Subject: robot arm for feeding presses and brakes

Hello,

We sell machine-tending equipment to small metalworking shops, mostly from our catalogue. They keep asking for a robot that feeds flat steel blanks. Please design us a six-axis industrial robot arm with its gripper, in our red. We expect to build 1,000 a year. It's a middle-priced product: cost matters, but not at the price of breakdowns.

The arm must carry 5 kg on its tool flange, gripper included, and reach 940 mm from the base's turning axis to the wrist centre. The gripper lifts blanks of up to 3 kg, often oily, by their top face alone. Work runs for two shifts a day. Every joint should reach 200° a second, the base should cover 300°, and the gripper must be able to turn a blank right round. It should return to a taught point within ±0.1 mm. Arm and gripper together may weigh 65 kg.

The body needs IP40 and the wrist IP54. When the power is cut the arm must stay up, and it must still know its position afterwards. If one of the three main joints overruns, something solid must stop it; damaged pieces may be replaced after that. A fitter should be able to change any motor with the arm on its pedestal.

It has to fit what we already sell:
- a pedestal with four M12 threads on a 190 mm square, and two 8 mm dowels 204 mm apart, 66 mm in front of the square's centre;
- a 220 V servo cabinet whose two link cables end in size 10B heavy-duty plugs;
- tools to ISO 9409-1-31.5-4-M5;
- a 4 mm air line, wanted from base to elbow.

We have our own machine shop, sheet-metal shop and assembly hall, and regular suppliers for forgings, plastics, rubber, castings, extrusions, gears, springs, electronics and coatings.

Regards

**Design reasoning**

The hardest position is the arm stretched out level. From the shoulder joint J2 to the flange I have 415 + 455 + 124 = 994 mm, so 5 kg alone asks 5 × 9.81 × 0.994 = 49 Nm. With the links' own weight I estimate 172 Nm, to be confirmed when the links are weighed. Two shifts a day mean that the motors must hold this as a rated load, not as a peak.

The 940 mm divides into 70 mm from the base axis to J2, 415 mm of upper arm, and 455 mm from J3 to the wrist centre. That last length is the diagonal of 443 along the forearm and 105 up. The 105 mm step lets the J4 axis pass above the J3 drive.

**Drives, from the shoulder out**

J2 gets a 1,000 W motor on its axis and a cycloidal reducer of 81:1. At 80% efficiency it gives 3.18 × 81 × 0.8 = 206 Nm against 172. Six M10 screws on a 66 mm circle pass its 530 Nm peak: 530 / 0.033 / 6 = 2.7 kN each, carried by friction.

At J3 the payload asks 28 Nm, and the whole forearm about 65 by estimate. A 400 W motor and a strain-wave unit of 80:1 give 1.27 × 80 × 0.75 = 76 Nm. A second reducer like J2's would be tougher, but it weighs 4.0 kg against 1.55, and the difference at 415 mm would cost J2 another 10 Nm.

J1 carries no weight in its turning direction, only inertia, about 14 kg m² stretched out. Its 750 W motor gives 149 Nm through 80.5:1, so 200° a second takes a third of a second. The tilting moment, about 200 Nm, goes into the reducer's own main bearings.

With the hand bent square, 5 kg at the gripper's face, 193 mm from the wrist centre, asks 9.5 Nm of J4 and J5. They give 19 and 16 Nm. J6 gives 12 Nm and sees only a blank held off centre.

At their rated 3,000 rpm the motors make 221 to 225° a second at J1 to J4 and 360 at J5 and J6. The top speeds that I set, 237 to 600° a second, need up to 5,000 rpm in short moves.

**A way for the cables**

The harness decides the layout as much as the torque does. A J1 motor on its axis would be simplest, but it would block the only protected way up. I put it 60 mm aside, with a 25:55 gear pair onto a hollow reducer. The cables rise through the middle inside a steel tube and an acetal liner, which turn with the turret. J4 is treated the same way: its motor sits 55.8 mm aside and drives a hollow strain-wave unit by belt.

J2 and J3 have motors on their axes, so there the cables go round outside, in a conduit clamped to the upper arm. The J5 motor is 112 mm long. On its own axis it would stand out beside the fork, so it lies across the forearm, 135 mm back, and drives by belt. J5's idle side stays free for a hollow trunnion that takes the J6 cables. J6 turns two full turns in all, too much for a lead, so a flat slip ring feeds the gripper.

**One-sided upper arm**

A fork round shoulder and elbow would be stiffer, but its second leg would have to pass outside the J2 motor, whose cover ends 138 mm from the middle. I use one leg, 53 mm thick, beside the joints. The load then hangs about 98 mm to one side: 21 kg × 9.81 × 0.098 = 20 Nm of twist. A closed box would resist that best but needs a core. An open channel with only straight 7 mm walls would twist about 0.4° over its 280 mm field. So the open face gets slanted ribs that cross, and the sand mould needs no core there.

**Making it**

The six large pieces are sand castings in A356, heat treated to T6 and milled at their joint faces. Die-casting tools are hard to repay at 1,000 a year, and most of these pieces need cores. The upper arm cut from solid would start as a 13 kg block. Casting asks for 1.2° of draft and for machined faces that stand clear of the rough skin. Shafts, flanges and seal rings are turned. Flat plates are laser cut. The two motor covers, elbow cover and belt cover are moulded, because their deep or sloping shapes would need several folds and welds in sheet. Motors, reducers, bearings, seals, belts and slip ring are bought.

**Stops and gripper**

J1 to J3 have steel studs, all but one under polyurethane caps, just beyond the software limits. The bare one, on the turret, strikes the cap of the base's stud. Each stud has a 16 mm nose and a 25 mm shank pressed 42 mm deep. I estimate up to 33 kN in an overrun at rated load and speed, which brings the seats in the castings close to yield. After one, stud and cap are renewed and the hole is gauged.

For the gripper I compare suction with a magnet, both 70 mm across. At 60 kPa a cup pulls 3,850 mm² × 0.06 = 231 N; the electromagnet pulls 1,500 N on thick steel. On oil, about a sixth of that acts sideways: 39 N against 250. A 3 kg blank at 30 m/s² needs 90 N, so it is the magnet. Its poles stand 1 mm below the bell's rim, so that wide blanks lie on them.

**Assembly and service**

Base, J1 reducer, cable tube and turret go together first, then the J1 gear case and motor from below. Shoulder drive, upper arm and a bench-built elbow follow. The empty forearm is bolted on through eight holes in its crotch, then wrist, harness and covers. A screwed plug in each upper-arm hub gives access to the screw that ties motor shaft to reducer, so the J2 and J3 motors come off with the arm propped.

**Against the brief**

- Payload: met by estimate, 206 Nm at J2 against 172, or 175 with all 5 kg at the gripper's face, and spare torque at every other joint.
- Reach: met, 940 mm.
- Speed: met, 221° a second at the slowest joint.
- Base travel: met, 340°. Gripper turn: met, 360° each way.
- Blanks of 3 kg: the 5 kg leaves 3.7 kg beside a 1.3 kg gripper, so the magnet that replaces the present one may weigh at most 0.7 kg more. Grip on thin oily sheet is to be tested.
- Repeatability: to be tested. The J1 gears alone leave 0.08 / 41.25 / 36.57 × 940 = 0.05 mm of play.
- Mass: met by estimate, 54.3 kg with gripper.
- IP40 and IP54: to be tested.
- Staying up: J1 to J5 have spring-applied brakes. J2's must hold 172 / 81 = 2.1 Nm at the motor; to be tested. Missed at J6, which has no brake.
- Position memory: absolute encoders, kept alive by a lithium cell in the base; to be tested.
- Overrun stops: fitted, to be tested. As the seats come so near yield, their load at the top speeds of J1 to J3, 237 to 370° a second, has to be worked out first; if it is too high, studs and seats must grow.
- Motor change on the pedestal: met for J2 to J6, missed for J1, whose motor comes out through the floor. That is the price of the free cable way. The base must grow taller, until the motor can drop clear of its gear case and leave by the rear opening; this lifts the whole arm. The height, the size of the opening and a way to the motor's screws have to be worked out.
- Pedestal, cabinet plugs, 220 V, tool face and air line: met.
- Red: met for all six castings, the covers and the gripper's bell, since you want arm and gripper alike in your red. Only smaller pieces such as the connector panel, shoulder plate and tool adapter stay dark.
- Two shifts: the holding loads stay within the rated torques; motor heat in quick cycles is to be tested. The life of reducers, bearings and belts isn't shown, and must be calculated from the working cycle. Cable life is missed with the present harness, and to be tested with a longer one.
- Volume: the processes suit 1,000 a year. Cost: not costed.

Four weak spots need a change. The harness twists 170° over 400 mm in J1, or 425° a metre, 180° over 322 mm in J4, or 559, and 120° over 163 mm in J5, or 736; 360° a metre is usual for robot cable. The free lengths must grow to 170 / 360 = 0.47 m, 180 / 360 = 0.50 m and 120 / 360 = 0.33 m, and room for them has to be worked out. The two branch conduits bend on 17 and 18 mm where 24 is usual. They don't move, but they must still be led in wider bends; their lengths and the places of their glands have to be worked out. J6 has no brake, so an off-centre blank can swing when a stop cuts the drives. It must get J4's braked motor, which is 26 mm longer and needs a roomier wrist; that wrist has to be worked out. The electromagnet lets go when power fails, so the cell needs a guard. An electro-permanent magnet, which holds without current, must replace it; its pull, weight and switching current have to be worked out. Folded right down, the forearm can meet the turret's front lug, and the tool can meet turret and base; the controller bars that zone.

The model that follows is still without five changes: magnet, J6 brake, harness, branch conduits and taller base. They must be in it before you release it for production.

design.py (build123d, millimetres) builds the pieces and their assembly, and ends with product, the parts list, where each made piece names the folder of its shop programs. Its other words: bodies: what moves as one, the first standing still; joins: how the copies of a body hold; joints: a tree, each at 0 in the pose drawn; couples: gears, screws, belts and cables; order: each copy with the way it comes from, and how far; show: about six seconds of the product at work; stands: false if it is held, hung or bolted down; mounted: what a wall, door or bench holds; yearly: how many are made in a year; spec: the ratings, loads, sizes and flows of such a product; drives: what moves each axis; tools: tool points with their payload; unit: two parts of one bought reducer or screw; harnesses: wires and cables with their ends, holds and runs, cut to length; tolerances: datums, sizes and fits that matter, by piece. Part 1 of 4:

FILE: design.py
"""Six-axis industrial arm, 5 kg and 940 mm, with a magnet gripper."""
import math
from dataclasses import dataclass
from functools import cache

from build123d import *


# ---- Axes. The arm reaches toward -y; each link is drawn about its own axis.
J2_OUT, J2_UP = 70, 340
UPPER_ARM, J4_UP, FOREARM, FLANGE_DOWN = 415, 105, 443, 124
LEAN, DIP = 3, 21
RANGES = {"J1": (-170, 170), "J2": (-98, 80), "J3": (-80, 95), "J4": (-180, 180), "J5": (-120, 120), "J6": (-360, 360)}
POSE = {"J1": 0, "J2": -LEAN, "J3": LEAN - DIP, "J4": 0, "J5": DIP - 90, "J6": 0}

# ---- General
DRAFT = 1.2
PLAY = 0.02  # comes off a spigot's diameter: H7 on h6
BEARING_PRESS, BEARING_FLOAT = 0.01, 0.5  # inner rings are pressed onto k5 seats; outer rings slide in H7 seats, with end float
RUN = 0.05  # a side, between the parts of a bought unit
LEAD_IN, O_RING_LEAD = 0.5, (1.15, 2)  # a bore that an O-ring enters has a 30 degree lead: across, along
SEAL_LEAD = {30: (2.5, 3.5), 32: (3, 4), 50: (3.5, 3.2)}  # ISO 6194-1 lead of a shaft that enters a lip seal: under its track, along
PITCH = {3: 0.5, 4: 0.7, 5: 0.8, 6: 1, 8: 1.25, 10: 1.5, 12: 1, 16: 1.5, 25: 1.5}
CLEAR = {3: 3.4, 4: 4.5, 5: 5.5, 6: 6.6, 8: 9, 10: 11}
HEAD = {3: 5.5, 4: 7, 5: 8.5, 6: 10, 8: 13, 10: 16}
HEX_KEY = {3: 2.5, 4: 3, 5: 4, 6: 5, 8: 6, 10: 8}
WAYS = {sign + axis: Vector(*(float(axis == a) for a in "XYZ")) * int(sign + "1") for sign in "+-" for axis in "XYZ"}


def level(axis, at):
    """The sketch plane square to an axis; its u and v are the other two axes in order."""
    return {"X": Plane.YZ.offset(at), "Y": Plane.XZ.offset(-at), "Z": Plane.XY.offset(at)}[axis]


def spot(axis, at, u=0, v=0):
    return level(axis, at).from_local_coords((u, v, 0))


def ring(circle, count, start=0, centre=(0, 0)):
    turns = [math.radians(start + 360 * k / count) for k in range(count)]
    return [(centre[0] + circle / 2 * math.cos(a), centre[1] + circle / 2 * math.sin(a)) for a in turns]


def grid(du, dv, centre=(0, 0)):
    return [(centre[0] + i * du / 2, centre[1] + j * dv / 2) for i, j in ((1, 1), (-1, 1), (-1, -1), (1, -1))]


def belt_centres(length, small, large):
    free = length - BELT_PITCH * (small + large) / 2
    return (free + math.sqrt(free ** 2 - 2 * (BELT_PITCH * (large - small) / math.pi) ** 2)) / 4


@dataclass
class Holes:
    """A pattern of holes in a face that looks toward `way` and lies at `at` on that axis."""
    way: str
    at: float
    points: list
    d: float
    depth: float
    kind: str = "plain"  # plain, tapped or reamed
    blind: bool = False
    seat: tuple = None  # counterbore: diameter, depth

    @property
    def core(self):
        if self.kind == "reamed":
            return round(self.d - (0.2 if self.d < 13 else 0.5), 1)
        return round(self.d - PITCH[self.d] + 0.01, 1) if self.kind == "tapped" else self.d

    @property
    def drilled(self):
        return self.depth + self.blind * {"tapped": 2 * PITCH.get(self.d, 0), "reamed": 1, "plain": 0}[self.kind]

    def places(self, lift=0):
        """Where a screw's head bears: `lift` above the face, or on the counterbore's floor."""
        out, sunk = WAYS[self.way], self.seat[1] if self.seat else 0
        return [Plane(spot(self.way[1], self.at, *p) + out * (lift - sunk), z_dir=out).location for p in self.points]

    def threads(self):
        mouths = [spot(self.way[1], self.at, *p) for p in self.points]
        return [{"male": False, "d": self.d, "pitch": PITCH[self.d], "from": m, "to": m - WAYS[self.way] * self.depth} for m in mouths]


@dataclass
class Notches:
    """Slots in a face like that of Holes, each running from its point away from `centre` and out over the edge."""
    way: str
    at: float
    points: list
    centre: tuple = (0, 0)
    wide: float = 3
    deep: float = 7
    long: float = 8

    def runs(self):
        return [(Vector(p), Vector(p) + (Vector(p) - Vector(self.centre)).normalized() * self.long) for p in self.points]


# The latched plugs of each motor frame, with their places across its cap, and the room that each takes
MOTOR_PLUGS = {80: {"brake": ("Micro-Fit 2x1", -17), "motor": ("Mega-Fit 2x2", -3), "encoder": ("JST PA 7", 14)},
               60: {"motor": ("Mini-Fit 2x3", -9.5), "encoder": ("JST PA 7", 8.5)}, 40: {"motor": ("Micro-Fit 2x3", -6), "encoder": ("JST PA 7", 8.5)}}
PLUG_ROOMS = {"Mega-Fit 2x2": (13.1, 13.4, 11.2), "Mini-Fit 2x3": (14.2, 10, 9.2), "Micro-Fit 2x3": (10.3, 7.3, 6.2), "Micro-Fit 2x1": (7.3, 7.3, 6.2), "JST PA 7": (16.4, 5.7, 4.7)}


@dataclass(frozen=True)
class Servo:
    """A bought AC servo motor: face on z = 0, shaft toward +z, sockets toward +y."""
    frame: float
    pilot: float
    circle: float
    screw: int
    screws: int
    shaft: float
    reach: float
    key: float
    end_screw: int
    flange: float
    stator: float
    brake: float
    encoder: float

    @property
    def length(self):
        return self.stator + self.brake + self.encoder

    @property
    def key_top(self):
        return self.shaft / 2 + 0.4 * self.key

    def bolts(self, centre=(0, 0)):
        return ring(self.circle, self.screws, 45, centre)

    def shaft_thread(self):
        return Holes("+Z", self.reach, [(0, 0)], self.end_screw, 2.5 * self.end_screw + 1, "tapped", True)

    @property
    def plug_way(self):
        return (0, 0, 1) if self.frame > 40 else (0, 1, 0)

    def sockets(self):
        """The plug and the mouth of each socket: on the cap's side, or on the back of the smallest frame."""
        plugs = MOTOR_PLUGS[self.frame]
        y, z = ((self.frame + PLUG_ROOMS[plugs["motor"][0]][1] + 1) / 2, 22 - self.length) if self.frame > 40 else (-10, -self.length - 4.5)
        return {use: (plug, (x, y, z)) for use, (plug, x) in plugs.items()}


# ---- Motors, with the standard faces of the 80, 60 and 40 frames
M1000 = Servo(80, 70, 90, 6, 4, 19, 35, 6, 5, 10, 72, 34, 26)
M750 = Servo(80, 70, 90, 6, 4, 19, 35, 6, 5, 10, 60, 34, 26)
M400 = Servo(60, 50, 70, 5, 4, 14, 30, 5, 5, 8, 62, 30, 24)
M150 = Servo(40, 30, 46, 4, 2, 8, 25, 3, 3, 6, 66, 26, 20)
M100 = Servo(40, 30, 46, 4, 2, 8, 25, 3, 3, 6, 54, 26, 20)
M100_SHORT = Servo(40, 30, 46, 4, 2, 8, 25, 3, 3, 6, 54, 0, 20)
PILOT_HIGH, CAP_TIE_OFF = 2.5, 9
CAP_THREAD = Holes("-Z", -M100_SHORT.length, [(0, CAP_TIE_OFF)], 3, 7.5, "tapped", True)

# ---- Reducers, each on its mounting face z = 0 with the output toward +z
R1_FLANGE_D, R1_FLANGE, R1_PILOT, R1_OUT_D, R1_OUT, R1_BACK, R1_BORE = 182, 18, 150, 130, 40, -18, 43
R1_CASE_BOLTS, R1_OUT_BOLTS, R1_DOWEL = ring(166, 12, 15), ring(104, 8, 22.5), ring(104, 1, 180)
R2_FLANGE_D, R2_FLANGE, R2_PILOT, R2_OUT_D, R2_OUT, R2_BACK, R2_INPUT_END = 133, 20, 113, 94, 46, -16, 38
R2_CASE_BOLTS, R2_OUT_BOLTS, R2_DOWEL = ring(123, 16, 11.25), ring(66, 6), ring(66, 1, 90)
R3_FLANGE_D, R3_FLANGE, R3_PILOT, R3_OUT_D, R3_OUT, R3_INPUT_END = 107, 20, 67, 63, 42, 15
R3_CASE_BOLTS, R3_OUT_BOLTS, R3_DOWEL = ring(96, 10), ring(42, 6), ring(42, 1, 90)
R4_RING_D, R4_RING, R4_PILOT, R4_OUT_D, R4_OUT, R4_BORE, R4_INPUT_D, R4_INPUT, R4_KEY = 90, 24, 50, 70, 45, 21, 30, -22, 5
R4_CASE_BOLTS, R4_OUT_BOLTS, R4_DOWEL = ring(80, 8, 22.5), ring(58, 8, 22.5), ring(58, 1, 90)
R5_FLANGE_D, R5_FLANGE, R5_PILOT, R5_OUT_D, R5_OUT = 79, 9, 62, 46, 24
R5_CASE_BOLTS, R5_OUT_BOLTS, R5_DOWEL = ring(71, 6, 30), ring(27, 6), ring(36, 1, 90)
R6_FLANGE_D, R6_FLANGE, R6_PILOT, R6_BODY, R6_OUT, R6_BORE, R6_INPUT_END = 79, 8, 48, 62, 21, 12, 12
R6_CASE_BOLTS, R6_OUT_BOLTS, R6_DOWEL = ring(71, 8, 22.5), ring(47, 8, 22.5), ring(47, 1, 90)
R2_THREADS = Holes("+Z", R2_OUT, R2_OUT_BOLTS, 10, 19, "tapped", True)
R3_THREADS = Holes("+Z", R3_OUT, R3_OUT_BOLTS, 8, 13, "tapped", True)
R4_CASE_HOLES = Holes("+Z", R4_RING, R4_CASE_BOLTS, CLEAR[4], R4_RING, seat=(7.5, 4.5))
R4_THREADS = Holes("+Z", R4_OUT, R4_OUT_BOLTS, 4, 12, "tapped", True)
R5_THREADS = Holes("+Z", R5_OUT, R5_OUT_BOLTS, 5, 9.5, "tapped", True)
R5_SHAFT_THREAD = Holes("-Z", -M100.reach, [(0, 0)], 3, 8.5, "tapped", True)
R6_THREADS = Holes("+Z", R6_OUT, R6_OUT_BOLTS, 3, 6.5, "tapped", True)
DOWEL_D, DOWEL_IN, WRIST_DOWEL_D, WRIST_DOWEL_IN, DOWEL_POSITION = 6, 8, 3, 4, 0.025
DOWEL_PRESS, DOWEL_END_ROOM = 0.01, 0.5  # a dowel that is tight in its link slides into the reducer, and stops short of the hole's floor
J6_DOWEL_PLAY = 0.06  # the spigot alone centres the tool flange
R1_O_RING, R2_O_RING, R3_O_RING, R2_BORE_O_RING, R3_BORE_O_RING, CORD, SQUEEZED = 120, 84, 55, 28, 24, 2, 1.55
R1_CASE_O_RING, R3_CASE_O_RING, TUBE_O_RING, SPIGOT_GROOVE = 144, 75, 44, (-10, -7.3)
GREASE_WAY, HUB_PLUG, J1_OUTLET_AT = 4, (16, 10), (-42, 0)  # J1 to J3 have a plugged port at each end of the reducer: one takes the gun, the other is left open meanwhile

# ---- Base and J1
FOOT, FOOT_HIGH, FOOT_BOLTS = 230, 16, 190
TOWER_R, BASE_TOP, BASE_WALL, CASE_SEAT = 103, 202, 7, 178
BOX_WIDE, BOX_BACK, BOX_WALL = 144, 200, 12
SILL_WIDE, FLOOR, FLOOR_THICK, FLOOR_UP, FLOOR_PLAY = 164, (109, 154, 194), 2, 5, 0.5  # the floor plate (radius, width, back) and its screw heads lie in a rebate under the foot
FLOOR_SCREWS = ring(2 * TOWER_R, 6, 180)[:4] + grid(141, 84, (0, 141))
BASE_WINDOW, WINDOW_CORNER, PANEL_UP = (106, 156), 5, 104
GEAR_MODULE, PINION_TEETH, WHEEL_TEETH, GEAR_WIDE, GEAR_UP, BACKLASH = 1.5, 25, 55, 14, 161, 0.04
GEAR_CENTRES = GEAR_MODULE * (PINION_TEETH + WHEEL_TEETH) / 2
J1_MOTOR_AT = (0, GEAR_CENTRES)
CASE_D, CASE_BOTTOM, CASE_FLOOR, CASE_LOBE, CASE_SPIGOT = 180, 142, 159, 172, 181
WHEEL_ROOM, PINION_ROOM, WHEEL_BORE, PINION_HUB, PINION_HUB_D = 92, 44, 42, 10, 32
J1_BEARING, J1_SEAL, J1_SEAL_FLOOR, J1_INLET_UP = (40, 52, 7), (32, 42, 4), 147.5, 184
TUBE_BORE, TUBE_COLLAR, TUBE_COLLAR_D = 27, 3, 48.6
TURRET_SEAT = BASE_TOP + R1_OUT
COLLAR_TOP = TURRET_SEAT + TUBE_COLLAR
TUBE_END, TUBE_TOP = CASE_BOTTOM + 0.5, COLLAR_TOP + 1.3
LINER_D, LINER_BORE, LINER_END, LINER_TOP, LINER_LIP, LINER_COLLAR_D, LINER_COLLAR, LINER_WAY = 26.8, 23, 136, 260, 1.5, 36, 2, 31
J1_STOP_R, STOP_BOSS_END, STOP_RIB, STOP_RIB_END = 135, 147, 12, 176
# The studs of J1 to J3 stop an overrun at rated load and speed
STUD_D, STUD_IN, STUD_PRESS, STUD_ROOT, STUD_LEAD, STUD_BOSS = 25, 42, 0.05, 2, (1, 1.8), 46
STUD_BAND = [-0.01, 0.005]  # the shank stays tight in the H7 hole of a warm casting
BUFFER_D, BUFFER_HIGH, BUFFER_EYE, STUD_NOSE_D, STUD_NOSE = 26, 26, 10, 16, 23
PANEL, PANEL_THICK = (134, 180), 4
SOCKETS_UP, SOCKET_CUT, SOCKET_BOLTS = (47, 109), (66, 35), (83, 32)  # size 10B heavy-duty bulkhead housing, 55 wide over its two levers
BOARD, BOARD_CORNER, BOARD_UP, BOARD_THICK, BOARD_BOLTS, STANDOFF = (100, 44), 2, 157, 1.6, (92, 36), (4.2, 10)
CELL_PEGS, CELL_PEG_D = [(-23.25, 17), (23.25, 5)], 2.65
BASE_AIR_AT, EARTH_AT = (168, 100), (-20, 78)
BRACKET_WIDE, BRACKET_THICK, BRACKET_FOOT, BRACKET_OFF, BASE_BRACKET, ELBOW_BRACKET = 22, 3, 30, 9, 52, 48
BASE_BRACKET_BOLTS, ELBOW_BRACKET_BOLTS = [(-5, -33), (5, -33)], [(-5, -27), (5, -27)]
BASE_TIE_AT = (40, -52)
BASE_HOLES = {
    "floor screws": Holes("-Z", FLOOR_UP, FLOOR_SCREWS, 4, 7.5, "tapped", True),
    "foot bolts": Holes("-Z", 0, grid(FOOT_BOLTS, FOOT_BOLTS), 14, FOOT_HIGH),
    "foot dowels": Holes("-Z", 0, [(-102, -66), (102, -66)], 8, 10, "reamed", True),
    "reducer bolts": Holes("+Z", BASE_TOP, R1_CASE_BOLTS, 6, 14, "tapped", True),
    "gear case bolts": Holes("+Z", BASE_TOP, ring(166, 6), 6, BASE_TOP - CASE_SEAT, "tapped"),
    "stop stud": Holes("+Z", BASE_TOP, [(0, J1_STOP_R)], STUD_D, STUD_IN, "reamed", True),
    "grease plug": Holes("-Y", 3.5 - TOWER_R, [(0, J1_INLET_UP)], 8, 10, "tapped", True),
    "grease way": Holes("-Y", 3.5 - TOWER_R, [(0, J1_INLET_UP)], GREASE_WAY, 26),
    "air union": Holes("+X", BOX_WIDE / 2, [BASE_AIR_AT], 12, 10, "tapped", seat=(25, 3)),
    "earth screw": Holes("-Z", STOP_RIB_END, [(-45, J1_STOP_R)], 4, 9, "tapped", True),
    "panel screws": Holes("+Y", BOX_BACK, [(x, PANEL_UP + z) for x in (-59, 59) for z in (-80, 0, 80)], 4, 8, "tapped", True)}
CASE_HOLES = {
    "fixing bolts": Holes("-Z", CASE_BOTTOM, BASE_HOLES["gear case bolts"].points, CLEAR[6], CASE_SEAT - CASE_BOTTOM, seat=(11, 18)),
    "motor screws": Holes("-Z", CASE_BOTTOM, M750.bolts(J1_MOTOR_AT), 6, 9.5, "tapped", True),  # the drill's point stays 4 under the grease room
    "bracket screws": Holes("-Z", CASE_BOTTOM, [(BASE_TIE_AT[0] + v, BASE_TIE_AT[1] + u) for u, v in BASE_BRACKET_BOLTS], 4, 8.5, "tapped", True)}
PINION_SET_SCREW = Holes("+X", PINION_HUB_D / 2, [(0, -PINION_HUB / 2)], 4, PINION_HUB_D / 2 - M750.shaft / 2, "tapped")
PANEL_HOLES = {
    "socket screws": Holes("+Y", BOX_BACK + PANEL_THICK, [p for z in SOCKETS_UP for p in grid(*SOCKET_BOLTS, (0, z))], 4, PANEL_THICK, "tapped"),
    "earth stud": Holes("+Y", BOX_BACK + PANEL_THICK, [EARTH_AT], 4, PANEL_THICK, "tapped"),
    "standoffs": Holes("+Y", BOX_BACK + PANEL_THICK, grid(*BOARD_BOLTS, (0, BOARD_UP)), STANDOFF[0], PANEL_THICK, "reamed")}

# ---- Turret and J2, along x
J2_AT = (-J2_OUT, J2_UP)
DRUM_D, DRUM_LEFT, DRUM_RIGHT = 160, -12, 71
R2_SEAT, R2_ROOM, PLATE_ROOM = 30, 147, 162
DISC_D, DISC_BOTTOM, DISC_RIM, DISC_CROWN = 186, 238, 256, 278
HUMP_WIDE, HUMP_BACK, HUMP_TOP, HUMP_FLOOR, CONDUIT_UP, TURRET_TIE_AT = 66, 96, 312, 266, 286, (0, 44)
HATCH, HATCH_WINDOW, HATCH_AT, HATCH_FACE, HATCH_THICK, BRANCH_AT = (62, 76), (40, 58), (0, 55), 310, 6, (8, 74)
LUG_R, LUG_WIDE, LUG_ROOT, LUG_FLARE, LUG_FOOT, LUGS_FROM = 110, 20, 76, 7, (68, 36), (0, 38)  # front, rear
STRIKER_FACE, STRIKER_TOP, STRIKER_STEP = BASE_TOP + BUFFER_HIGH + 2, 296, -109  # the boss of the turret's stop stud
LOW_BUFFER, STOP_MARGIN = 97, 2
DOWEL_FLOAT, DOWEL_SLOT_FLOOR = 1, TURRET_SEAT + DOWEL_IN + 1
PLATE_D, PLATE_LEFT, PLATE_RIGHT, J2_MOTOR_FACE, PLATE_DISH, PLATE_NECK_D, PLATE_NECK = 158, -22, 12, -2.5, 110, 120, 1.5
J2_SEAL, J2_SEAL_FLOOR, PLATE_O_RING, PLATE_GROOVE = (30, 42, 7), 4.5, 108, (6.5, 9.15)
J2_COVER, J2_COVER_END, J2_COVER_EDGE = (-47, 61, 98), -138, 8  # front, back, height; end; chamfer
COVER_WALL, COVER_EAR, MOTOR_COVER_EAR, COVER_LIP, COVER_NOTCH = 2.5, 3, 3.5, 2, 20
BRANCH_D, BRANCH_BORE, BRANCH_GROMMET = 11.5, 8.5, (-4.5, 14)  # the conduits to the J2 and J3 motors; their grommets, from the cover's back
PLATE_SCREWS = ring(144, 4, 45) + ring(144, 2)
PLATE_NOTCHES = Notches("-X", PLATE_LEFT, PLATE_SCREWS, wide=10, deep=5.5, long=14)
TURRET_HOLES = {
    "J1 bolts": Holes("-Z", TURRET_SEAT, R1_OUT_BOLTS, 8, 14, "tapped", True),
    "stop stud": Holes("-Z", STRIKER_FACE, [(0, -J1_STOP_R)], STUD_D, STUD_IN, "reamed", True),
    "reducer bolts": Holes("+X", R2_SEAT, [(u + J2_AT[0], v + J2_AT[1]) for u, v in R2_CASE_BOLTS], 5, 17, "tapped", True),
    "plate screws": Holes("-X", DRUM_LEFT, [(u + J2_AT[0], v + J2_AT[1]) for u, v in PLATE_SCREWS], 5, 13, "tapped", True),
    "conduit gland": Holes("+Y", HUMP_BACK, [(0, CONDUIT_UP)], 25, 10, "tapped"),
    "hatch screws": Holes("+Z", HATCH_FACE, grid(53, 62, HATCH_AT), 4, 10, "tapped", True),
    "tie mount screw": Holes("+Z", HUMP_FLOOR, [TURRET_TIE_AT], 3, 8, "tapped", True),
    "earth screw": Holes("+Z", HUMP_FLOOR, [(12, 76)], 4, 9, "tapped", True),
    "J1 grease plug": Holes("+Z", 272, [J1_OUTLET_AT], 8, 13, "tapped", True),
    "J1 grease way": Holes("-Z", TURRET_SEAT, [J1_OUTLET_AT], GREASE_WAY, 17),
    "J2 grease plug": Holes("+Y", J2_AT[0] + DRUM_D / 2, [(PLATE_RIGHT + 1, J2_UP)], 8, 10, "tapped", True),
    "J2 grease way": Holes("+Y", J2_AT[0] + DRUM_D / 2, [(PLATE_RIGHT + 1, J2_UP)], GREASE_WAY, 25)}
HATCH_THREAD = Holes("+Z", HATCH_FACE + HATCH_THICK, [BRANCH_AT], 16, HATCH_THICK, "tapped")
HATCH_HOLES = Holes("+Z", HATCH_FACE + HATCH_THICK, TURRET_HOLES["hatch screws"].points, CLEAR[4], HATCH_THICK)
PLATE_HOLES = {
    "fixing screws": Holes("-X", PLATE_LEFT + PLATE_NOTCHES.deep, PLATE_SCREWS, CLEAR[5], DRUM_LEFT - PLATE_LEFT - PLATE_NOTCHES.deep),
    "motor screws": Holes("-X", J2_MOTOR_FACE, M1000.bolts(), 6, 9.5, "tapped", True),
    "cover screws": Holes("-X", PLATE_LEFT, grid(134, 52), 4, DRUM_LEFT - PLATE_LEFT, "tapped")}

# ---- Upper arm: z runs from J2 to J3
ARM_IN, ARM_OUT, ARM_WIDE, ARM_WALL, ARM_FLOOR, RIB = 72, 125, 130, 7, 7, 7
LOW_HUB_D, HUB_SEAT, HUB_FLOOR, LOW_WELL, TOP_WELL = 160, 76, 90, 94, 94
LOW_TAPER, TOP_TAPER, ARM_TIP = 38, 365, 94
LOW_CROSS, MID_RIB, TOP_CROSS, LOW_RIB_END = 147, 215, 286, 113
TOP_BUFFERS = [(-42, 323), (42, 323)]
CLAMPS_UP, CLAMP, CLAMP_BOLTS, CLAMP_PAD, CONDUIT_D, CONDUIT_BORE = (125, 190), (50, 30, 18), 33, 127, 21.2, 17
CLAMP_BORE = 20  # DIN 3015 group 3; it nips the conduit
ARM_HOLES = {
    "J2 bolts": Holes("+X", HUB_FLOOR, R2_OUT_BOLTS, CLEAR[10], HUB_FLOOR - HUB_SEAT),
    "J3 bolts": Holes("+X", HUB_FLOOR, [(u, v + UPPER_ARM) for u, v in R3_OUT_BOLTS], CLEAR[8], HUB_FLOOR - HUB_SEAT),
    "hub plugs": Holes("-X", HUB_SEAT, [(0, 0), (0, UPPER_ARM)], HUB_PLUG[0], HUB_FLOOR - HUB_SEAT, "tapped"),  # the input screws come out through them, which frees the motors
    "clamp screws": Holes("+X", CLAMP_PAD, [(s * CLAMP_BOLTS / 2, z) for z in CLAMPS_UP for s in (-1, 1)], 6, CLAMP_PAD - ARM_OUT + ARM_FLOOR, "tapped"),
    "dowels": Holes("-X", HUB_SEAT, R2_DOWEL + [(u, v + UPPER_ARM) for u, v in R3_DOWEL], DOWEL_D + 0.02, DOWEL_IN + 1, "reamed", True),
    "stop stud": Holes("-X", ARM_IN, [(0, LOW_BUFFER)], STUD_D, STUD_IN, "reamed", True),
    "J3 stop studs": Holes("-X", ARM_IN, TOP_BUFFERS, STUD_D, STUD_IN, "reamed", True)}

# ---- Elbow, J3 and J4
ELBOW_LEFT, ELBOW_RIGHT, ELBOW_BOTTOM, ELBOW_TOP, ELBOW_FRONT, ELBOW_BACK, ELBOW_END = -89, 70, 43, 165, -46, 130, 150
ELBOW_EDGE, ELBOW_WALL = 15, 6
REBATE = (43, 65)  # the rear buffer stops against its roof
J3_DRUM_D, J3_MOTOR_FACE, R3_SEAT, R3_ROOM = 136, 16, 34, 109
J3_COVER, J3_COVER_END, J3_COVER_EDGE = (-39, 47, 80), -109, 2
J4_AT, NOSE_END, NOSE_R, CONE_R, CONE_END, CONE_BLEND = (0, J4_UP), -126, 48, 56, -74, 10
NOSE_WALL, TUNNEL_D = 16, 70
BULKHEAD, BULKHEAD_FACE, BELT_WINDOW, FINGER_WINDOW = 10, 20, 42, (38, 58)
BELT_PITCH, BELT_WIDE, BELT_BACK, J4_BELT, J5_BELT, PULLEY_TEETH, J4_TEETH = 3, 6, 1.2, 210, 345, 25, 40  # HTD 3M
PITCH_LINE, GROOVE_DEEP, GROOVE_ROOT, GROOVE_FLANK, GROOVE_TIP = 0.38, 1.25, 0.9, 10, 0.3  # HTD 3M groove: root radius, flank angle, tip radius
PULLEY_WIDE, PULLEY_RIM, PULLEY_LONG, PULLEY_D, PULLEY_HUB = 7, 1.5, 15, 28, 18
J4_MOTOR_AT = (-belt_centres(J4_BELT, PULLEY_TEETH, J4_TEETH), J4_UP)
MOTOR_PLATE, MOTOR_PLATE_THICK, MOTOR_PLATE_BOLTS, TENSION = (42, 72), 4, (15, 58), 4
J4_PULLEY = BULKHEAD_FACE + MOTOR_PLATE_THICK - M100.reach
DRIVE_FRONT, DRIVE_HUB_D, DRIVE_HUB, DRIVE_D, DRIVE_SEAT, DRIVE_RIM_D, DRIVE_RIM, J4_BEARING = -121, 42, 23, 32, 28, 42, 5, (25, 37, 7)
HOLDER_D, HOLDER_THICK, HOLDER_TIP, HOLDER_SPIGOT = 94, 13, -26, 2
HOLDER_SCREWS = ring(83, 6, -60)[:3]
SLEEVE_D, SLEEVE_BORE, SLEEVE_END, SLEEVE_SEAT, SLEEVE_IN, SLEEVE_GUIDE, SLEEVE_FLOAT = 20, 16, 30.5, 19.9, 15, 20.4, 1
BUSH_D, BUSH_SEAT, BUSH_HUB_D, BUSH_LONG = 48, 4.5, 28, 18
ELBOW_GLAND_AT, ELBOW_BRANCH_AT, ELBOW_AIR_AT = (96, 108), (8, 96), (-24, 96)
LABEL, LABEL_AT, TOP_LABEL, TOP_LABEL_AT = (14, 78), (82, 102), (44, 24), (-4, -12)
ELBOW_HOLES = {
    "J3 reducer bolts": Holes("+X", R3_SEAT, R3_CASE_BOLTS, 5, 12, "tapped", True),
    "conduit gland": Holes("+X", ELBOW_RIGHT, [ELBOW_GLAND_AT], 25, 11, "tapped", seat=(36, 3)),
    "J3 motor screws": Holes("-X", J3_MOTOR_FACE, M400.bolts(), 5, 10, "tapped", True),
    "J3 cover screws": Holes("-X", J3_MOTOR_FACE, grid(108, 46), 4, 9, "tapped", True),
    "side accessory screw": Holes("-X", ELBOW_LEFT, [(2, 93)], 4, ELBOW_WALL + 1, "tapped", seat=(9, 1)),
    "top accessory screws": Holes("+Z", ELBOW_TOP, [(-54, 2), (46, 2)], 6, ELBOW_WALL + 1, "tapped", seat=(12, 1)),
    "branch gland": Holes("-Z", ELBOW_BOTTOM, [ELBOW_BRANCH_AT], 16, 9, "tapped", seat=(25, 2.5)),
    "air union": Holes("-Z", ELBOW_BOTTOM, [ELBOW_AIR_AT], 12, 9, "tapped", seat=(25, 2.5)),
    "grease plug": Holes("-Z", -J3_DRUM_D / 2, [(25, 0)], 8, 10, "tapped", True),
    "grease way": Holes("-Z", -J3_DRUM_D / 2, [(25, 0)], GREASE_WAY + 2, (J3_DRUM_D - M400.pilot) / 2 + 1),
    "J4 reducer bolts": Holes("-Y", NOSE_END, [(u, v + J4_UP) for u, v in R4_CASE_BOLTS], 4, 12, "tapped", True),
    "motor plate screws": Holes("+Y", BULKHEAD_FACE, grid(*MOTOR_PLATE_BOLTS, J4_MOTOR_AT), 4, BULKHEAD, "tapped"),
    "holder screws": Holes("+Y", BULKHEAD_FACE, [(u, v + J4_UP) for u, v in HOLDER_SCREWS], 4, BULKHEAD, "tapped"),
    "cover screws": Holes("+Y", ELBOW_BACK, [(-76, 152), (57, 152), (-76, 56), (57, 78)], 4, 9, "tapped", True)}
DRIVE_KEYWAY = Notches("+X", DRIVE_HUB_D / 2, [(NOSE_END - R4_INPUT - 3, 0)], wide=R4_KEY, deep=7, long=19)
DRIVE_SET_SCREWS = [Holes(w, at, [p], 4, 6.5, "tapped") for w, at, p in (("-X", -DRIVE_HUB_D / 2, (DRIVE_FRONT + 8, 0)), ("+Z", DRIVE_HUB_D / 2, (0, DRIVE_FRONT + 8)))]
HOLDER_HOLES = {
    "fixing screws": Holes("+Y", BULKHEAD_FACE + HOLDER_THICK, HOLDER_SCREWS, CLEAR[4], HOLDER_THICK),
    "earth screw": Holes("+Y", BULKHEAD_FACE + HOLDER_THICK, [(4, 27)], 4, 8.5, "tapped", True),
    "bracket screws": Holes("+Y", BULKHEAD_FACE + HOLDER_THICK, ELBOW_BRACKET_BOLTS, 4, 8.5, "tapped", True)}

# ---- Forearm and J5: y runs from the wrist centre back to the elbow
FORE_LEFT, FORE_RIGHT, FORE_R, FORE_BACK, CROTCH, FORK_LEFT, FORK_RIGHT = -73, 68, 48, 243, 82, -50, 45
FORE_END, NECK_SEAT = FOREARM + NOSE_END - R4_RING - 1, FOREARM + NOSE_END - R4_OUT
NECK_D, NECK_BORE, NECK_FLANGE, NECK_WALL, NECK_HOLE = 85, 68, 18, 10, 44
FORE_WALL, FORE_RIM, LEFT_FLOOR, RIGHT_FLOOR = 7, 7.5, -59, 53
J5_MOTOR_AT, MOTOR_WINDOW = (belt_centres(J5_BELT, PULLEY_TEETH, PULLEY_TEETH), 0), (50, 45)
TIE_POST_AT, TIE_POST_TOP, TIE_MOUNT_AT, TIE_LEDGE = (192, 0), -8, (116, 32), (134, 25)  # the ledge's end and lower edge
ACCESS_HOLES = Holes("-Y", CROTCH, R4_OUT_BOLTS, 8, FORE_WALL)  # the J4 output bolts and their driver go straight in through the crotch
BELT_COVER_HIGH, BELT_COVER_SLOPE, CABLE_COVER = 15, 45, 2
GASKET_SHEET, GASKET, GASKET_SPACER = 3, 2, 4.5  # foam, squeezed by a third when the covers meet the spacers
SIDE_SCREWS = [(-44, 0), *[(y, z) for y in (92, 230) for z in (-44, 44)]]
J5_BEARING, J5_SEAL, TRUNNION_PILOT, TRUNNION_D, TRUNNION_FLANGE, TRUNNION_BORE = (30, 47, 9), (50, 58, 4), 50, 68, 3, 23
J5_GAP, J5_RELIEF, TRUNNION_TRACK, TRUNNION_SHOULDER = 1, 52, 40.5, 34  # the wrist floats on its idler side, and is located by the reducer alone
GUIDE_D, GUIDE_SEAT, GUIDE_TOP, GUIDE_BORE, GUIDE_THROAT, WEAR_PAD = 44, 43, 57, 20, 16, (9, 115, 0.5)  # the pad's inset, back and thickness
FOREARM_HOLES = {
    "J4 bolts": Holes("+Y", NECK_SEAT, R4_OUT_BOLTS, CLEAR[4], NECK_WALL),
    "J4 dowel": Holes("+Y", NECK_SEAT, R4_DOWEL, WRIST_DOWEL_D - DOWEL_PRESS, WRIST_DOWEL_IN + DOWEL_END_ROOM, "reamed", True),
    "earth screw": Holes("-X", LEFT_FLOOR, [(185, -26)], 4, FORK_LEFT - LEFT_FLOOR, "tapped"),
    "J5 reducer bolts": Holes("-X", LEFT_FLOOR, R5_CASE_BOLTS, 4, FORK_LEFT - LEFT_FLOOR, "tapped"),
    "motor plate screws": Holes("-X", LEFT_FLOOR, grid(*MOTOR_PLATE_BOLTS, J5_MOTOR_AT), 4, FORK_LEFT - LEFT_FLOOR, "tapped"),
    "belt cover screws": Holes("-X", FORE_LEFT, SIDE_SCREWS, 3, 8, "tapped", True),
    "cable cover screws": Holes("+X", FORE_RIGHT, SIDE_SCREWS, 3, 8, "tapped", True),
    "trunnion screws": Holes("+X", RIGHT_FLOOR, ring(59, 4, 45), 3, RIGHT_FLOOR - FORK_RIGHT, "tapped"),
    "tie mount screw": Holes("+X", RIGHT_FLOOR, [TIE_MOUNT_AT], 3, RIGHT_FLOOR - FORK_RIGHT, "tapped")}
TIE_POST_THREAD = Holes("+X", TIE_POST_TOP, [TIE_POST_AT], 3, 8, "tapped", True)
PULLEY_SET_SCREW = Holes("+X", PULLEY_HUB / 2, [(0, 2.7 - PULLEY_LONG)], 3, (PULLEY_HUB - M100.shaft) / 2, "tapped")
MOTOR_PLATE_THREADS = Holes("+Z", MOTOR_PLATE_THICK, M100.bolts(), 4, MOTOR_PLATE_THICK, "tapped")
TRUNNION_HOLES = Holes("+X", RIGHT_FLOOR + TRUNNION_FLANGE, FOREARM_HOLES["trunnion screws"].points, CLEAR[3], TRUNNION_FLANGE)

# ---- Wrist, J6 and tool: z runs up from the wrist centre
BARREL_R, BARREL_LEFT, BARREL_RIGHT, WRIST_NOSE_D, WRIST_NOSE, NOSE_BLEND = 47, -48, 43, 80, -86, 1.8
WRIST_ROOM_R, WRIST_ROOM, WRIST_BORE, R5_ROOM, BEARING_SHOULDER = 40, 27, 56, (65, -39), 42
J6_MOTOR_FACE, R6_SEAT, SEAL_RING_END = -76, -91, -117
J6_SEAL, COLLAR_END = (55, 63, 5), -118
FLANGE_BOSS, FLANGE_RECESS, FLANGE_CIRCLE, FLANGE_DOWEL = 40, (20, 4), 31.5, 5  # ISO 9409-1-31.5-4-M5
ADAPTER_D, ADAPTER_TOP, ADAPTER_BOTTOM, ADAPTER_BOSS, SLIP_RING_D = 62, -131, -137, 20, 88
BELL_PILOT, RING_SOCKET_R, RING_SOCKET_TOP = 2, 48, -128
TORQUE_PIN, TORQUE_PIN_THREAD, TORQUE_PIN_AT = (4, 17), (3, 6), (0, 37)  # it unscrews with the gripper, which leaves the tool face free
TORQUE_SLOT = Notches("+Z", ADAPTER_TOP, [TORQUE_PIN_AT], wide=5, deep=3.5)
BELL_D, BELL_TOP, BELL_END, BELL_WALL, POSTS, POST_D = 112, -145, -192, 3, ring(53, 4, -20), 7
BELL_CONE, RING_NECK = (34, 23, 6), (77, 4, 2)  # the cone's foot, top and height; the neck's diameter, length and slope
CROWN_POCKET = (72, 105, 6)  # inside, outside, depth
MAGNET_D, MAGNET_HIGH, LEAD_AT, LEAD_D, GROMMET_DOWN, LEAD_SIDE = 70, 35, (0, 39.5), 2.2, -60, Rot(0, 0, 45)
WRIST_HOLES = {
    "J5 bolts": Holes("-X", LEFT_FLOOR + R5_OUT, R5_OUT_BOLTS, CLEAR[5], -WRIST_ROOM - LEFT_FLOOR - R5_OUT),
    "J5 dowel": Holes("-X", LEFT_FLOOR + R5_OUT, R5_DOWEL, WRIST_DOWEL_D - DOWEL_PRESS, WRIST_DOWEL_IN + DOWEL_END_ROOM, "reamed", True),
    "J6 bolts": Holes("-Z", WRIST_NOSE, R6_CASE_BOLTS, 3, 9, "tapped", True)}
LEAD_HOLE = Holes("+X", WRIST_NOSE_D / 2, [(0, GROMMET_DOWN)], 6, 14)
MOTOR_FLANGE_HOLES = {
    "motor screws": Holes("+Z", J6_MOTOR_FACE, M100.bolts(), 4, 7.5, "tapped", True),
    "fixing screws": Holes("+Z", WRIST_NOSE, R6_CASE_BOLTS, CLEAR[3], WRIST_NOSE - R6_SEAT)}
SEAL_RING_HOLES = {
    "reducer bolts": Holes("-Z", SEAL_RING_END, R6_CASE_BOLTS, CLEAR[3], R6_SEAT - R6_FLANGE - SEAL_RING_END, seat=(6, 3.5)),
    "torque pin": Holes("-Z", SEAL_RING_END, [TORQUE_PIN_AT], TORQUE_PIN_THREAD[0], 7.5, "tapped", True)}
FLANGE_HOLES = {
    "fixing screws": Holes("-Z", COLLAR_END, R6_OUT_BOLTS, CLEAR[3], R6_SEAT - R6_OUT - COLLAR_END, seat=(6, 3)),
    "J6 dowel": Holes("-Z", COLLAR_END, [R6_DOWEL[0][::-1]], WRIST_DOWEL_D - DOWEL_PRESS, R6_SEAT - R6_OUT - COLLAR_END, "reamed"),
    "tool screws": Holes("-Z", -FLANGE_DOWN, ring(FLANGE_CIRCLE, 4, 45), 5, R6_SEAT - R6_OUT + FLANGE_DOWN, "tapped"),
    "tool dowel": Holes("-Z", -FLANGE_DOWN, ring(FLANGE_CIRCLE, 1, 90), FLANGE_DOWEL, 6, "reamed", True)}
ADAPTER_HOLES = {
    "tool screws": Holes("-Z", ADAPTER_BOTTOM, FLANGE_HOLES["tool screws"].points, CLEAR[5], -FLANGE_DOWN - ADAPTER_BOTTOM, seat=(9.5, 5)),
    "bell screws": Holes("-Z", ADAPTER_BOTTOM, POSTS, 4, ADAPTER_TOP + 1 - ADAPTER_BOTTOM, "tapped"),
    "dowel": Holes("-Z", ADAPTER_BOTTOM, FLANGE_HOLES["tool dowel"].points, FLANGE_DOWEL + 0.02, -FLANGE_DOWN - ADAPTER_BOTTOM, "reamed")}
MAGNET_PROUD = 1  # wide work lies on the poles, clear of the bell's rim
MAGNET_FACE = BELL_END - MAGNET_PROUD
BELL_ROOF = MAGNET_FACE + MAGNET_HIGH
BELL_HOLES = {
    "bell screws": Holes("-Z", BELL_ROOF, POSTS, CLEAR[4], BELL_TOP - BELL_ROOF, seat=(8, 8)),
    "magnet screw": Holes("+Z", BELL_TOP - BELL_PILOT - 0.5, [(0, 0)], 6, BELL_TOP - BELL_PILOT - 0.5 - BELL_ROOF, "tapped"),
    "tool lead": Holes("+Z", BELL_TOP, [LEAD_AT], 6, BELL_TOP - BELL_ROOF)}
MAGNET_HOLE = Holes("-Z", 0, [(0, 0)], CLEAR[6], MAGNET_HIGH, seat=(11, 15))

MARKS = {
    "J1 base": Notches("+Z", BASE_TOP, [(7 - TOWER_R, 0)]), "J1 turret": Notches("-Z", DISC_BOTTOM, [(1 - DISC_D / 2, 0)]),
    "J2 turret": Notches("+X", DRUM_RIGHT, ring(DRUM_D - 4, 1, 180, J2_AT), J2_AT), "J2 arm": Notches("-X", ARM_IN, ring(DRUM_D - 4, 1, 180)),
    "J3 arm": Notches("-X", ARM_IN, [(ARM_WIDE / 2 - 1, UPPER_ARM)], (0, UPPER_ARM)), "J3 elbow": Notches("+X", DRUM_RIGHT, [(ARM_WIDE / 2 - 1, 0)]),
    "J4 elbow": Notches("-Y", NOSE_END, [(R4_RING_D / 2 + 1.5, J4_UP)], J4_AT), "J4 forearm": Notches("+Y", FORE_END, [(R4_RING_D / 2, 0)]),
    "J5 forearm": Notches("+Z", FORE_R, [(FORK_LEFT - 6, 0)], (FORE_LEFT, 0), deep=1.5), "J5 wrist": Notches("-X", BARREL_LEFT, [(1 - BARREL_R, 0)], deep=9),
    "J6 wrist": Notches("-Z", SEAL_RING_END, [(0, 4 - WRIST_NOSE_D / 2)], deep=0.8), "J6 flange": Notches("-Z", COLLAR_END, [(0, 3 - J6_SEAL[0] / 2)], deep=0.8)}


# ================================================================ Features
def rod(axis, d, start, end, centre=(0, 0), mode=Mode.ADD):
    with BuildSketch(level(axis, start)) as disc:
        with Locations(centre):
            Circle(d / 2)
    extrude(disc.sketch, end - start, dir=WAYS["+" + axis], mode=mode)


def slab(outline, axis, start, end, mode=Mode.ADD):
    extrude(level(axis, start) * outline, end - start, dir=WAYS["+" + axis], mode=mode)


def drafted(outline, axis, start, *ends, angle=DRAFT, mode=Mode.ADD):
    """An extrusion that narrows from the parting at `start` toward each end."""
    plane = level(axis, start)
    for end in ends:
        with BuildPart() as tapered:
            extrude(outline, abs(end - start), taper=angle)
            if (end - start) * plane.z_dir.dot(WAYS["+" + axis]) < 0:
                mirror(about=Plane.XY, mode=Mode.REPLACE)
        add(plane * tapered.part, mode=mode)


def turned(axis, profile, centre=(0, 0), mode=Mode.ADD):
    """Revolves a profile of (diameter, place along the axis); a third number rounds that corner."""
    origin, way, out = spot(axis, 0, *centre), WAYS["+" + axis], level(axis, 0).x_dir
    with BuildSketch(Plane(origin, x_dir=out, z_dir=out.cross(way))) as half:
        with BuildLine():
            Polyline([(d / 2, t) for d, t, *_ in profile], close=True)
        make_face()
        for d, t, radius in (corner for corner in profile if len(corner) == 3):
            fillet(half.vertices().sort_by_distance((d / 2, t, 0))[0], radius)
    revolve(half.sketch, Axis(origin, way), mode=mode)


def steps(*runs):
    """The corners of a stepped profile from runs of (diameter, from, to)."""
    return [(d, t) for d, *ends in runs for t in ends]


def seal_track(d, start, end):
    """The runs of a shaft whose start goes through a lip seal."""
    under, along = SEAL_LEAD[round(d)]
    return (d - under, start), (d, start + along, end)


def broken(profile, size=LEAD_IN):
    """The profile with a chamfer on each outer corner that has room for one."""
    points = [Vector(d / 2, t) for d, t, *_ in profile]
    around = list(zip(points[-1:] + points[:-1], points, points[1:] + points[:1]))
    sense, out = sum(b.cross(c).Z for _, b, c in around), []
    for corner, (a, b, c) in zip(profile, around):
        outer = (b - a).cross(c - b).Z * sense > 0 and abs((b - a).dot(c - b)) < 1e-6
        roomy = b.X > 0 and min((b - a).length, (c - b).length) > 2.2 * size
        ends = [b + (p - b).normalized() * size for p in (a, c)] if outer and roomy and len(corner) == 2 else [b]
        out += [(round(2 * p.X, 3), round(p.Y, 3), *corner[2:]) for p in ends]
    return out


def seat(axis, d, mouth, floor, centre=(0, 0), lead=(LEAD_IN, LEAD_IN)):
    """A bored seat with a lead-in at its mouth."""
    across, along = lead[0], math.copysign(lead[1], floor - mouth)
    turned(axis, [(0, mouth), (d + 2 * across, mouth), (d, mouth + along), (d, floor), (0, floor)], centre, Mode.SUBTRACT)


def drill(*patterns, frame=Location()):
    for h in patterns:
        top = [(h.seat[0], 0), (h.seat[0], -h.seat[1]), (h.d, -h.seat[1])] if h.seat else [(h.d, 0)]
        point = [(h.core, -h.depth)] * (h.core != h.d) + [(h.core, -h.drilled)] * (h.drilled != h.depth) + [(0, -h.drilled - 0.3 * h.core)]
        with BuildPart() as tool:
            turned("Z", [(0, 0), *top, (h.d, -h.depth), *(point if h.blind else [(0, -h.depth)])])
        add([frame * place * tool.part for place in h.places(h.seat[1] if h.seat else 0)], mode=Mode.SUBTRACT)


def notch(*patterns):
    for n in patterns:
        with BuildSketch() as slots:
            for end, outside in n.runs():
                SlotCenterPoint((end + outside) / 2, end, n.wide)
        slab(slots.sketch, n.way[1], n.at, n.at - int(n.way[0] + "1") * n.deep, Mode.SUBTRACT)


def outline(corners, radius=0):
    with BuildSketch() as shape:
        Polygon(corners if sum(a[0] * b[1] - a[1] * b[0] for a, b in zip(corners, corners[1:] + corners[:1])) > 0 else corners[::-1], align=None)
        if radius:
            fillet(shape.vertices(), radius)
    return shape.sketch


def window(u0, u1, v0, v1, radius=0):
    return outline([(u0, v0), (u1, v0), (u1, v1), (u0, v1)], radius)


def pad(size, centre=(0, 0), radius=0):
    return outline(grid(*size, centre), radius)


def keyway(motor, start, end):
    slab(window(0, motor.key_top + 0.2, -motor.key / 2, motor.key / 2), "Z", start, end, Mode.SUBTRACT)

def gear_outline(teeth):
    pitch_r, angle = GEAR_MODULE * teeth / 2, math.radians(20)
    base_r, tip_r, root_r = pitch_r * math.cos(angle), pitch_r + GEAR_MODULE, pitch_r - 1.25 * GEAR_MODULE
    involute = lambda r: math.tan(a := math.acos(min(base_r / r, 1))) - a
    half = lambda r: (math.pi * GEAR_MODULE / 2 - BACKLASH) / (2 * pitch_r) + involute(pitch_r) - involute(r)
    polar = lambda r, a: (r * math.cos(a), r * math.sin(a))
    radii, step = [root_r + (tip_r - root_r) * k / 5 for k in range(6)], 2 * math.pi / teeth
    with BuildSketch() as gear:
        with BuildLine():
            for mid in (step * k for k in range(teeth)):
                Spline([polar(r, mid - half(r)) for r in radii])
                ThreePointArc([polar(tip_r, mid + s * half(tip_r)) for s in (-1, 0, 1)])
                Spline([polar(r, mid + half(r)) for r in radii[::-1]])
                ThreePointArc([polar(root_r, mid + a) for a in (half(root_r), step / 2, step - half(root_r))])
        make_face()
    return gear.sketch


def pulley_d(teeth):
    return round(teeth * BELT_PITCH / math.pi - 2 * PITCH_LINE, 2)


def groove_flank(teeth):
    """One side of the groove on +x: the centres of its root and tip arcs, and where root, flank and tip end."""
    radius, along, across = pulley_d(teeth) / 2, *(Vector(1, 0).rotate(Axis.Z, GROOVE_FLANK + turn) for turn in (0, 90))
    root = Vector(radius - GROOVE_DEEP + GROOVE_ROOT, 0)
    beside = root + across * (GROOVE_ROOT + GROOVE_TIP)
    tip = beside + along * (math.sqrt((radius - GROOVE_TIP) ** 2 - beside.dot(across) ** 2) - beside.dot(along))
    return root, tip, [root + across * GROOVE_ROOT, tip - across * GROOVE_TIP, tip.normalized() * radius]


def belt_grooves(teeth):
    """All that lies outside the teeth."""
    radius, (_, _, ends) = pulley_d(teeth) / 2, groove_flank(teeth)
    with BuildSketch() as grooves:
        Circle(radius + 1)
        with BuildLine():
            for turn in (360 * k / teeth for k in range(teeth)):
                before, after = ([Vector(p.X, side * p.Y).rotate(Axis.Z, turn) for p in ends] for side in (-1, 1))
                RadiusArc(before[2], before[1], -GROOVE_TIP)
                Line(before[1], before[0])
                RadiusArc(before[0], after[0], GROOVE_ROOT)
                Line(after[0], after[1])
                RadiusArc(after[1], after[2], -GROOVE_TIP)
                RadiusArc(after[2], before[2].rotate(Axis.Z, 360 / teeth), -radius)
        make_face(mode=Mode.SUBTRACT)
    return grooves.sketch


# ================================================================ Base and J1
def tower_outline(radius, wide, back, corner=10):
    with BuildSketch() as shape:
        Circle(radius)
        Rectangle(wide, back, align=(Align.CENTER, Align.MIN))
        fillet(shape.vertices().filter_by(lambda v: v.Y > 1), corner)
    return shape.sketch


def foot_outline():
    with BuildSketch() as shape:
        RectangleRounded(FOOT, FOOT, 20)
        Rectangle(SILL_WIDE, BOX_BACK + 35, align=(Align.CENTER, Align.MIN))
        fillet(shape.vertices().filter_by(lambda v: abs(v.X) < SILL_WIDE / 2 + 1), 10)
    return shape.sketch


def floor_outline(play=0):
    radius, wide, back = FLOOR
    return tower_outline(radius + play, wide + 2 * play, back + play)


def base_skin(stock=0):
    with BuildPart() as skin:
        drafted(foot_outline(), "Z", 0, FOOT_HIGH)
        drafted(tower_outline(TOWER_R, BOX_WIDE, BOX_BACK + 30), "Z", 0, BASE_TOP + stock)
        turned("Z", [(0, FOOT_HIGH), (2 * TOWER_R + 12, FOOT_HIGH), (2 * TOWER_R + 3, FOOT_HIGH + 3), (2 * TOWER_R - 4, FOOT_HIGH + 12), (0, FOOT_HIGH + 12)])
    return skin.part


def base_room(stock=0):
    inner = BOX_WIDE - 2 * BASE_WALL
    with BuildPart() as room:
        drafted(tower_outline(TOWER_R - BASE_WALL, inner, BOX_BACK - BOX_WALL), "Z", 0, BASE_TOP - 10)
        rod("Z", 2 * TOWER_R - 10, CASE_SEAT - 2, BASE_TOP, mode=Mode.SUBTRACT)
        rod("Z", STUD_BOSS, STOP_BOSS_END, BASE_TOP, (0, J1_STOP_R), Mode.SUBTRACT)
        slab(pad((BOX_WIDE, STOP_RIB), (0, J1_STOP_R)), "Z", STOP_RIB_END, BASE_TOP, Mode.SUBTRACT)
    return room.part


def make_base():
    with BuildPart() as base:
        add(base_skin())
        add(base_room(), mode=Mode.SUBTRACT)
        split(bisect_by=level("Y", BOX_BACK))
        slab(pad(BASE_WINDOW, (0, PANEL_UP), WINDOW_CORNER), "Y", BOX_BACK - 20, BOX_BACK, Mode.SUBTRACT)
        slab(floor_outline(FLOOR_PLAY), "Z", 0, FLOOR_UP, Mode.SUBTRACT)
        seat("Z", R1_PILOT, BASE_TOP, CASE_SEAT, lead=O_RING_LEAD)
        rod("Z", CASE_D + 2, CASE_SEAT - 3, CASE_SEAT, mode=Mode.SUBTRACT)
        rod("Z", R1_PILOT + 2 * LEAD_IN, CASE_SEAT, CASE_SEAT + LEAD_IN, mode=Mode.SUBTRACT)  # clears the root of the gear case's spigot
        notch(MARKS["J1 base"])
        drill(*BASE_HOLES.values())
    return base.part


def floor_plate_blank():
    with BuildSketch() as blank:
        add(floor_outline())
        with Locations(FLOOR_SCREWS):
            Circle(CLEAR[4] / 2, mode=Mode.SUBTRACT)
    return blank.sketch


def make_floor_plate():
    with BuildPart() as plate:
        extrude(floor_plate_blank(), FLOOR_THICK)
    return plate.part


def gear_case_outline():
    return tower_outline(CASE_D / 2, M750.frame + 4, GEAR_CENTRES + M750.frame / 2 + 2)


def make_gear_case():
    with BuildPart() as case:
        slab(gear_case_outline(), "Z", CASE_BOTTOM, CASE_LOBE)
        rod("Z", CASE_D, CASE_LOBE, CASE_SEAT)
        rod("Z", R1_PILOT - PLAY, CASE_SEAT, CASE_SPIGOT)
        chamfer(case.edges().group_by(Axis.Z)[-1], LEAD_IN)
        rod("Z", WHEEL_ROOM, CASE_FLOOR, CASE_SPIGOT, mode=Mode.SUBTRACT)
        rod("Z", PINION_ROOM, CASE_BOTTOM, CASE_SPIGOT, J1_MOTOR_AT, Mode.SUBTRACT)
        seat("Z", J1_BEARING[1], CASE_FLOOR, CASE_FLOOR - J1_BEARING[2] - BEARING_FLOAT)
        seat("Z", J1_SEAL[1], CASE_FLOOR - J1_BEARING[2] - BEARING_FLOAT, J1_SEAL_FLOOR)
        rod("Z", J1_SEAL[0] + 3, CASE_BOTTOM, J1_SEAL_FLOOR, mode=Mode.SUBTRACT)
        seat("Z", M750.pilot, CASE_BOTTOM, CASE_BOTTOM + PILOT_HIGH + 0.5, J1_MOTOR_AT)
        drill(*CASE_HOLES.values())
    return case.part


PINION_BLANK = broken(steps((PINION_HUB_D, -PINION_HUB, 0), (GEAR_MODULE * (PINION_TEETH + 2), 0, GEAR_WIDE), (M750.shaft, GEAR_WIDE, -PINION_HUB)))
WHEEL_BLANK = broken(steps((GEAR_MODULE * (WHEEL_TEETH + 2), 0, GEAR_WIDE), (WHEEL_BORE, GEAR_WIDE, 0)))
LINER_SEAT = TUBE_TOP - LINER_COLLAR
CABLE_TUBE = broken(steps(*seal_track(J1_SEAL[0], TUBE_END, TURRET_SEAT), (TUBE_COLLAR_D - PLAY, TURRET_SEAT, COLLAR_TOP),
                          (TUBE_O_RING - 0.8, COLLAR_TOP, TUBE_TOP), (LINER_COLLAR_D + 0.4, TUBE_TOP, LINER_SEAT), (TUBE_BORE, LINER_SEAT, TUBE_END)), 0.4)
CABLE_LINER = [*steps((LINER_D, LINER_END, LINER_SEAT), (LINER_COLLAR_D, LINER_SEAT, TUBE_TOP), (LINER_D, TUBE_TOP, LINER_TOP)),
               (LINER_BORE, LINER_TOP, LINER_LIP), (LINER_BORE, LINER_END, LINER_LIP)]
STOP_STUD = broken([(0, -STUD_IN), (STUD_D - STUD_LEAD[0], -STUD_IN), *steps((STUD_D + STUD_PRESS, STUD_LEAD[1] - STUD_IN, 0)),
                    (STUD_NOSE_D, 0, STUD_ROOT), (STUD_NOSE_D, STUD_NOSE), (0, STUD_NOSE)], 1)


def make_pinion():
    with BuildPart() as pinion:
        slab(gear_outline(PINION_TEETH), "Z", -PINION_HUB, GEAR_WIDE)
        turned("Z", PINION_BLANK, mode=Mode.INTERSECT)
        keyway(M750, -PINION_HUB, GEAR_WIDE)
        drill(PINION_SET_SCREW)
    return pinion.part


def make_centre_wheel():
    with BuildPart() as wheel:
        slab(gear_outline(WHEEL_TEETH), "Z", 0, GEAR_WIDE)
        turned("Z", WHEEL_BLANK, mode=Mode.INTERSECT)
    return wheel.part


def make_cable_tube():
    with BuildPart() as tube:
        turned("Z", CABLE_TUBE)
    return tube.part


def make_cable_liner():
    """Keeps the harness off the steel tube and the cast turret, which hold its collar between them."""
    with BuildPart() as liner:
        turned("Z", CABLE_LINER)
    return liner.part


def make_stop_stud():
    with BuildPart() as stud:
        turned("Z", STOP_STUD)
    return stud.part


def connector_panel_blank():
    with BuildSketch() as blank:
        add(pad(PANEL, (0, PANEL_UP), 6))
        with Locations([(0, z) for z in SOCKETS_UP]):
            RectangleRounded(*SOCKET_CUT, 2, mode=Mode.SUBTRACT)
        with Locations(BASE_HOLES["panel screws"].points):
            Circle(CLEAR[4] / 2, mode=Mode.SUBTRACT)
    return blank.sketch


def make_connector_panel():
    with BuildPart() as panel:
        slab(connector_panel_blank(), "Y", BOX_BACK, BOX_BACK + PANEL_THICK)
        drill(*PANEL_HOLES.values())
    return panel.part


def board_outline():
    with BuildSketch() as shape:
        Rectangle(*BOARD)
        chamfer(shape.vertices(), BOARD_CORNER)
    return shape.sketch


def make_encoder_board():
    with BuildPart() as board:
        with BuildSketch():
            add(board_outline())
            with Locations(grid(*BOARD_BOLTS)):
                Circle(3.2 / 2, mode=Mode.SUBTRACT)
            with Locations(CELL_PEGS):
                Circle(CELL_PEG_D / 2, mode=Mode.SUBTRACT)
        extrude(amount=BOARD_THICK)
    return board.part


TIE_NOTCH, TIE_FROM_END = (6, 6), 8


def tie_bracket(high, bolts):
    """An angle whose leg runs beside the harness, waisted for a cable tie."""
    t, y = BRACKET_THICK, -BRACKET_OFF
    with BuildPart() as bracket:
        with BuildSketch(Plane.YZ) as section:
            Polygon((y - BRACKET_FOOT, 0), (y, 0), (y, high), (y - t, high), (y - t, t), (y - BRACKET_FOOT, t), align=None)
            fillet(section.vertices().sort_by_distance((y, 0, 0))[0], 2 * t)
            fillet(section.vertices().sort_by_distance((y - t, t, 0))[0], t)
        extrude(amount=BRACKET_WIDE / 2, both=True)
        for side in (-1, 1):
            slab(pad((2 * TIE_NOTCH[0], TIE_NOTCH[1]), (side * BRACKET_WIDE / 2, high - TIE_FROM_END), 1), "Y", y - t, y, Mode.SUBTRACT)
        drill(Holes("+Z", t, bolts, CLEAR[4], t))
    return bracket.part


def make_base_tie_bracket():
    return tie_bracket(BASE_BRACKET, BASE_BRACKET_BOLTS)


def make_elbow_tie_bracket():
    return tie_bracket(ELBOW_BRACKET, ELBOW_BRACKET_BOLTS)


# ================================================================ Turret and J2
def disc_outline(d, centre=(0, 0)):
    with BuildSketch() as shape:
        with Locations(centre):
            Circle(d / 2)
    return shape.sketch


def lug_outlines():
    """The two lugs that the upper arm's buffer meets just past the ends of J2's range. Each is flared into the drum, and its back runs down into the column."""
    face, lugs = BUFFER_D / 2, []
    corners = [(face, LUG_ROOT - LUG_FLARE), (face - LUG_FLARE, LUG_ROOT), (face, LUG_ROOT + LUG_FLARE), (face, LUG_R), (face + LUG_WIDE, LUG_R), LUG_FOOT, (LUG_FOOT[0] - 12, LUG_FOOT[1])]
    for limit in RANGES["J2"]:
        side = math.copysign(1, limit)
        lug = outline([(side * u, v) for u, v in corners], 3)
        lugs.append(Pos(*J2_AT) * Rot(0, 0, -limit - side * STOP_MARGIN) * lug)
    return lugs


def turret_skin(stock=0):
    left, right = DRUM_LEFT - stock, DRUM_RIGHT + stock
    with BuildPart() as skin:
        turned("Z", [(0, DISC_BOTTOM), (DISC_D, DISC_BOTTOM), (DISC_D, DISC_RIM - 4), (DISC_D - 8, DISC_RIM), (30, DISC_CROWN), (0, DISC_CROWN)])
        drafted(disc_outline(DRUM_D, J2_AT), "X", 0, left, right)
        drafted(outline([(-88, 247), (18, 247), (2, 322), (-112, 290)], 8), "X", 0, DRUM_LEFT + 2, DRUM_RIGHT - 6)  # column
        drafted(window(-30, HUMP_BACK, 250, HUMP_TOP, 6), "X", 0, -HUMP_WIDE / 2, HUMP_WIDE / 2)
        drafted(window(-J1_STOP_R - STUD_BOSS / 2, -76, STRIKER_FACE - 3, STRIKER_TOP, 2.5), "X", 0, -STUD_BOSS / 2 - 2, STUD_BOSS / 2 + 2)
        for lug, start in zip(lug_outlines(), LUGS_FROM):
            drafted(lug, "X", start, DRUM_RIGHT - 2)
    return skin.part
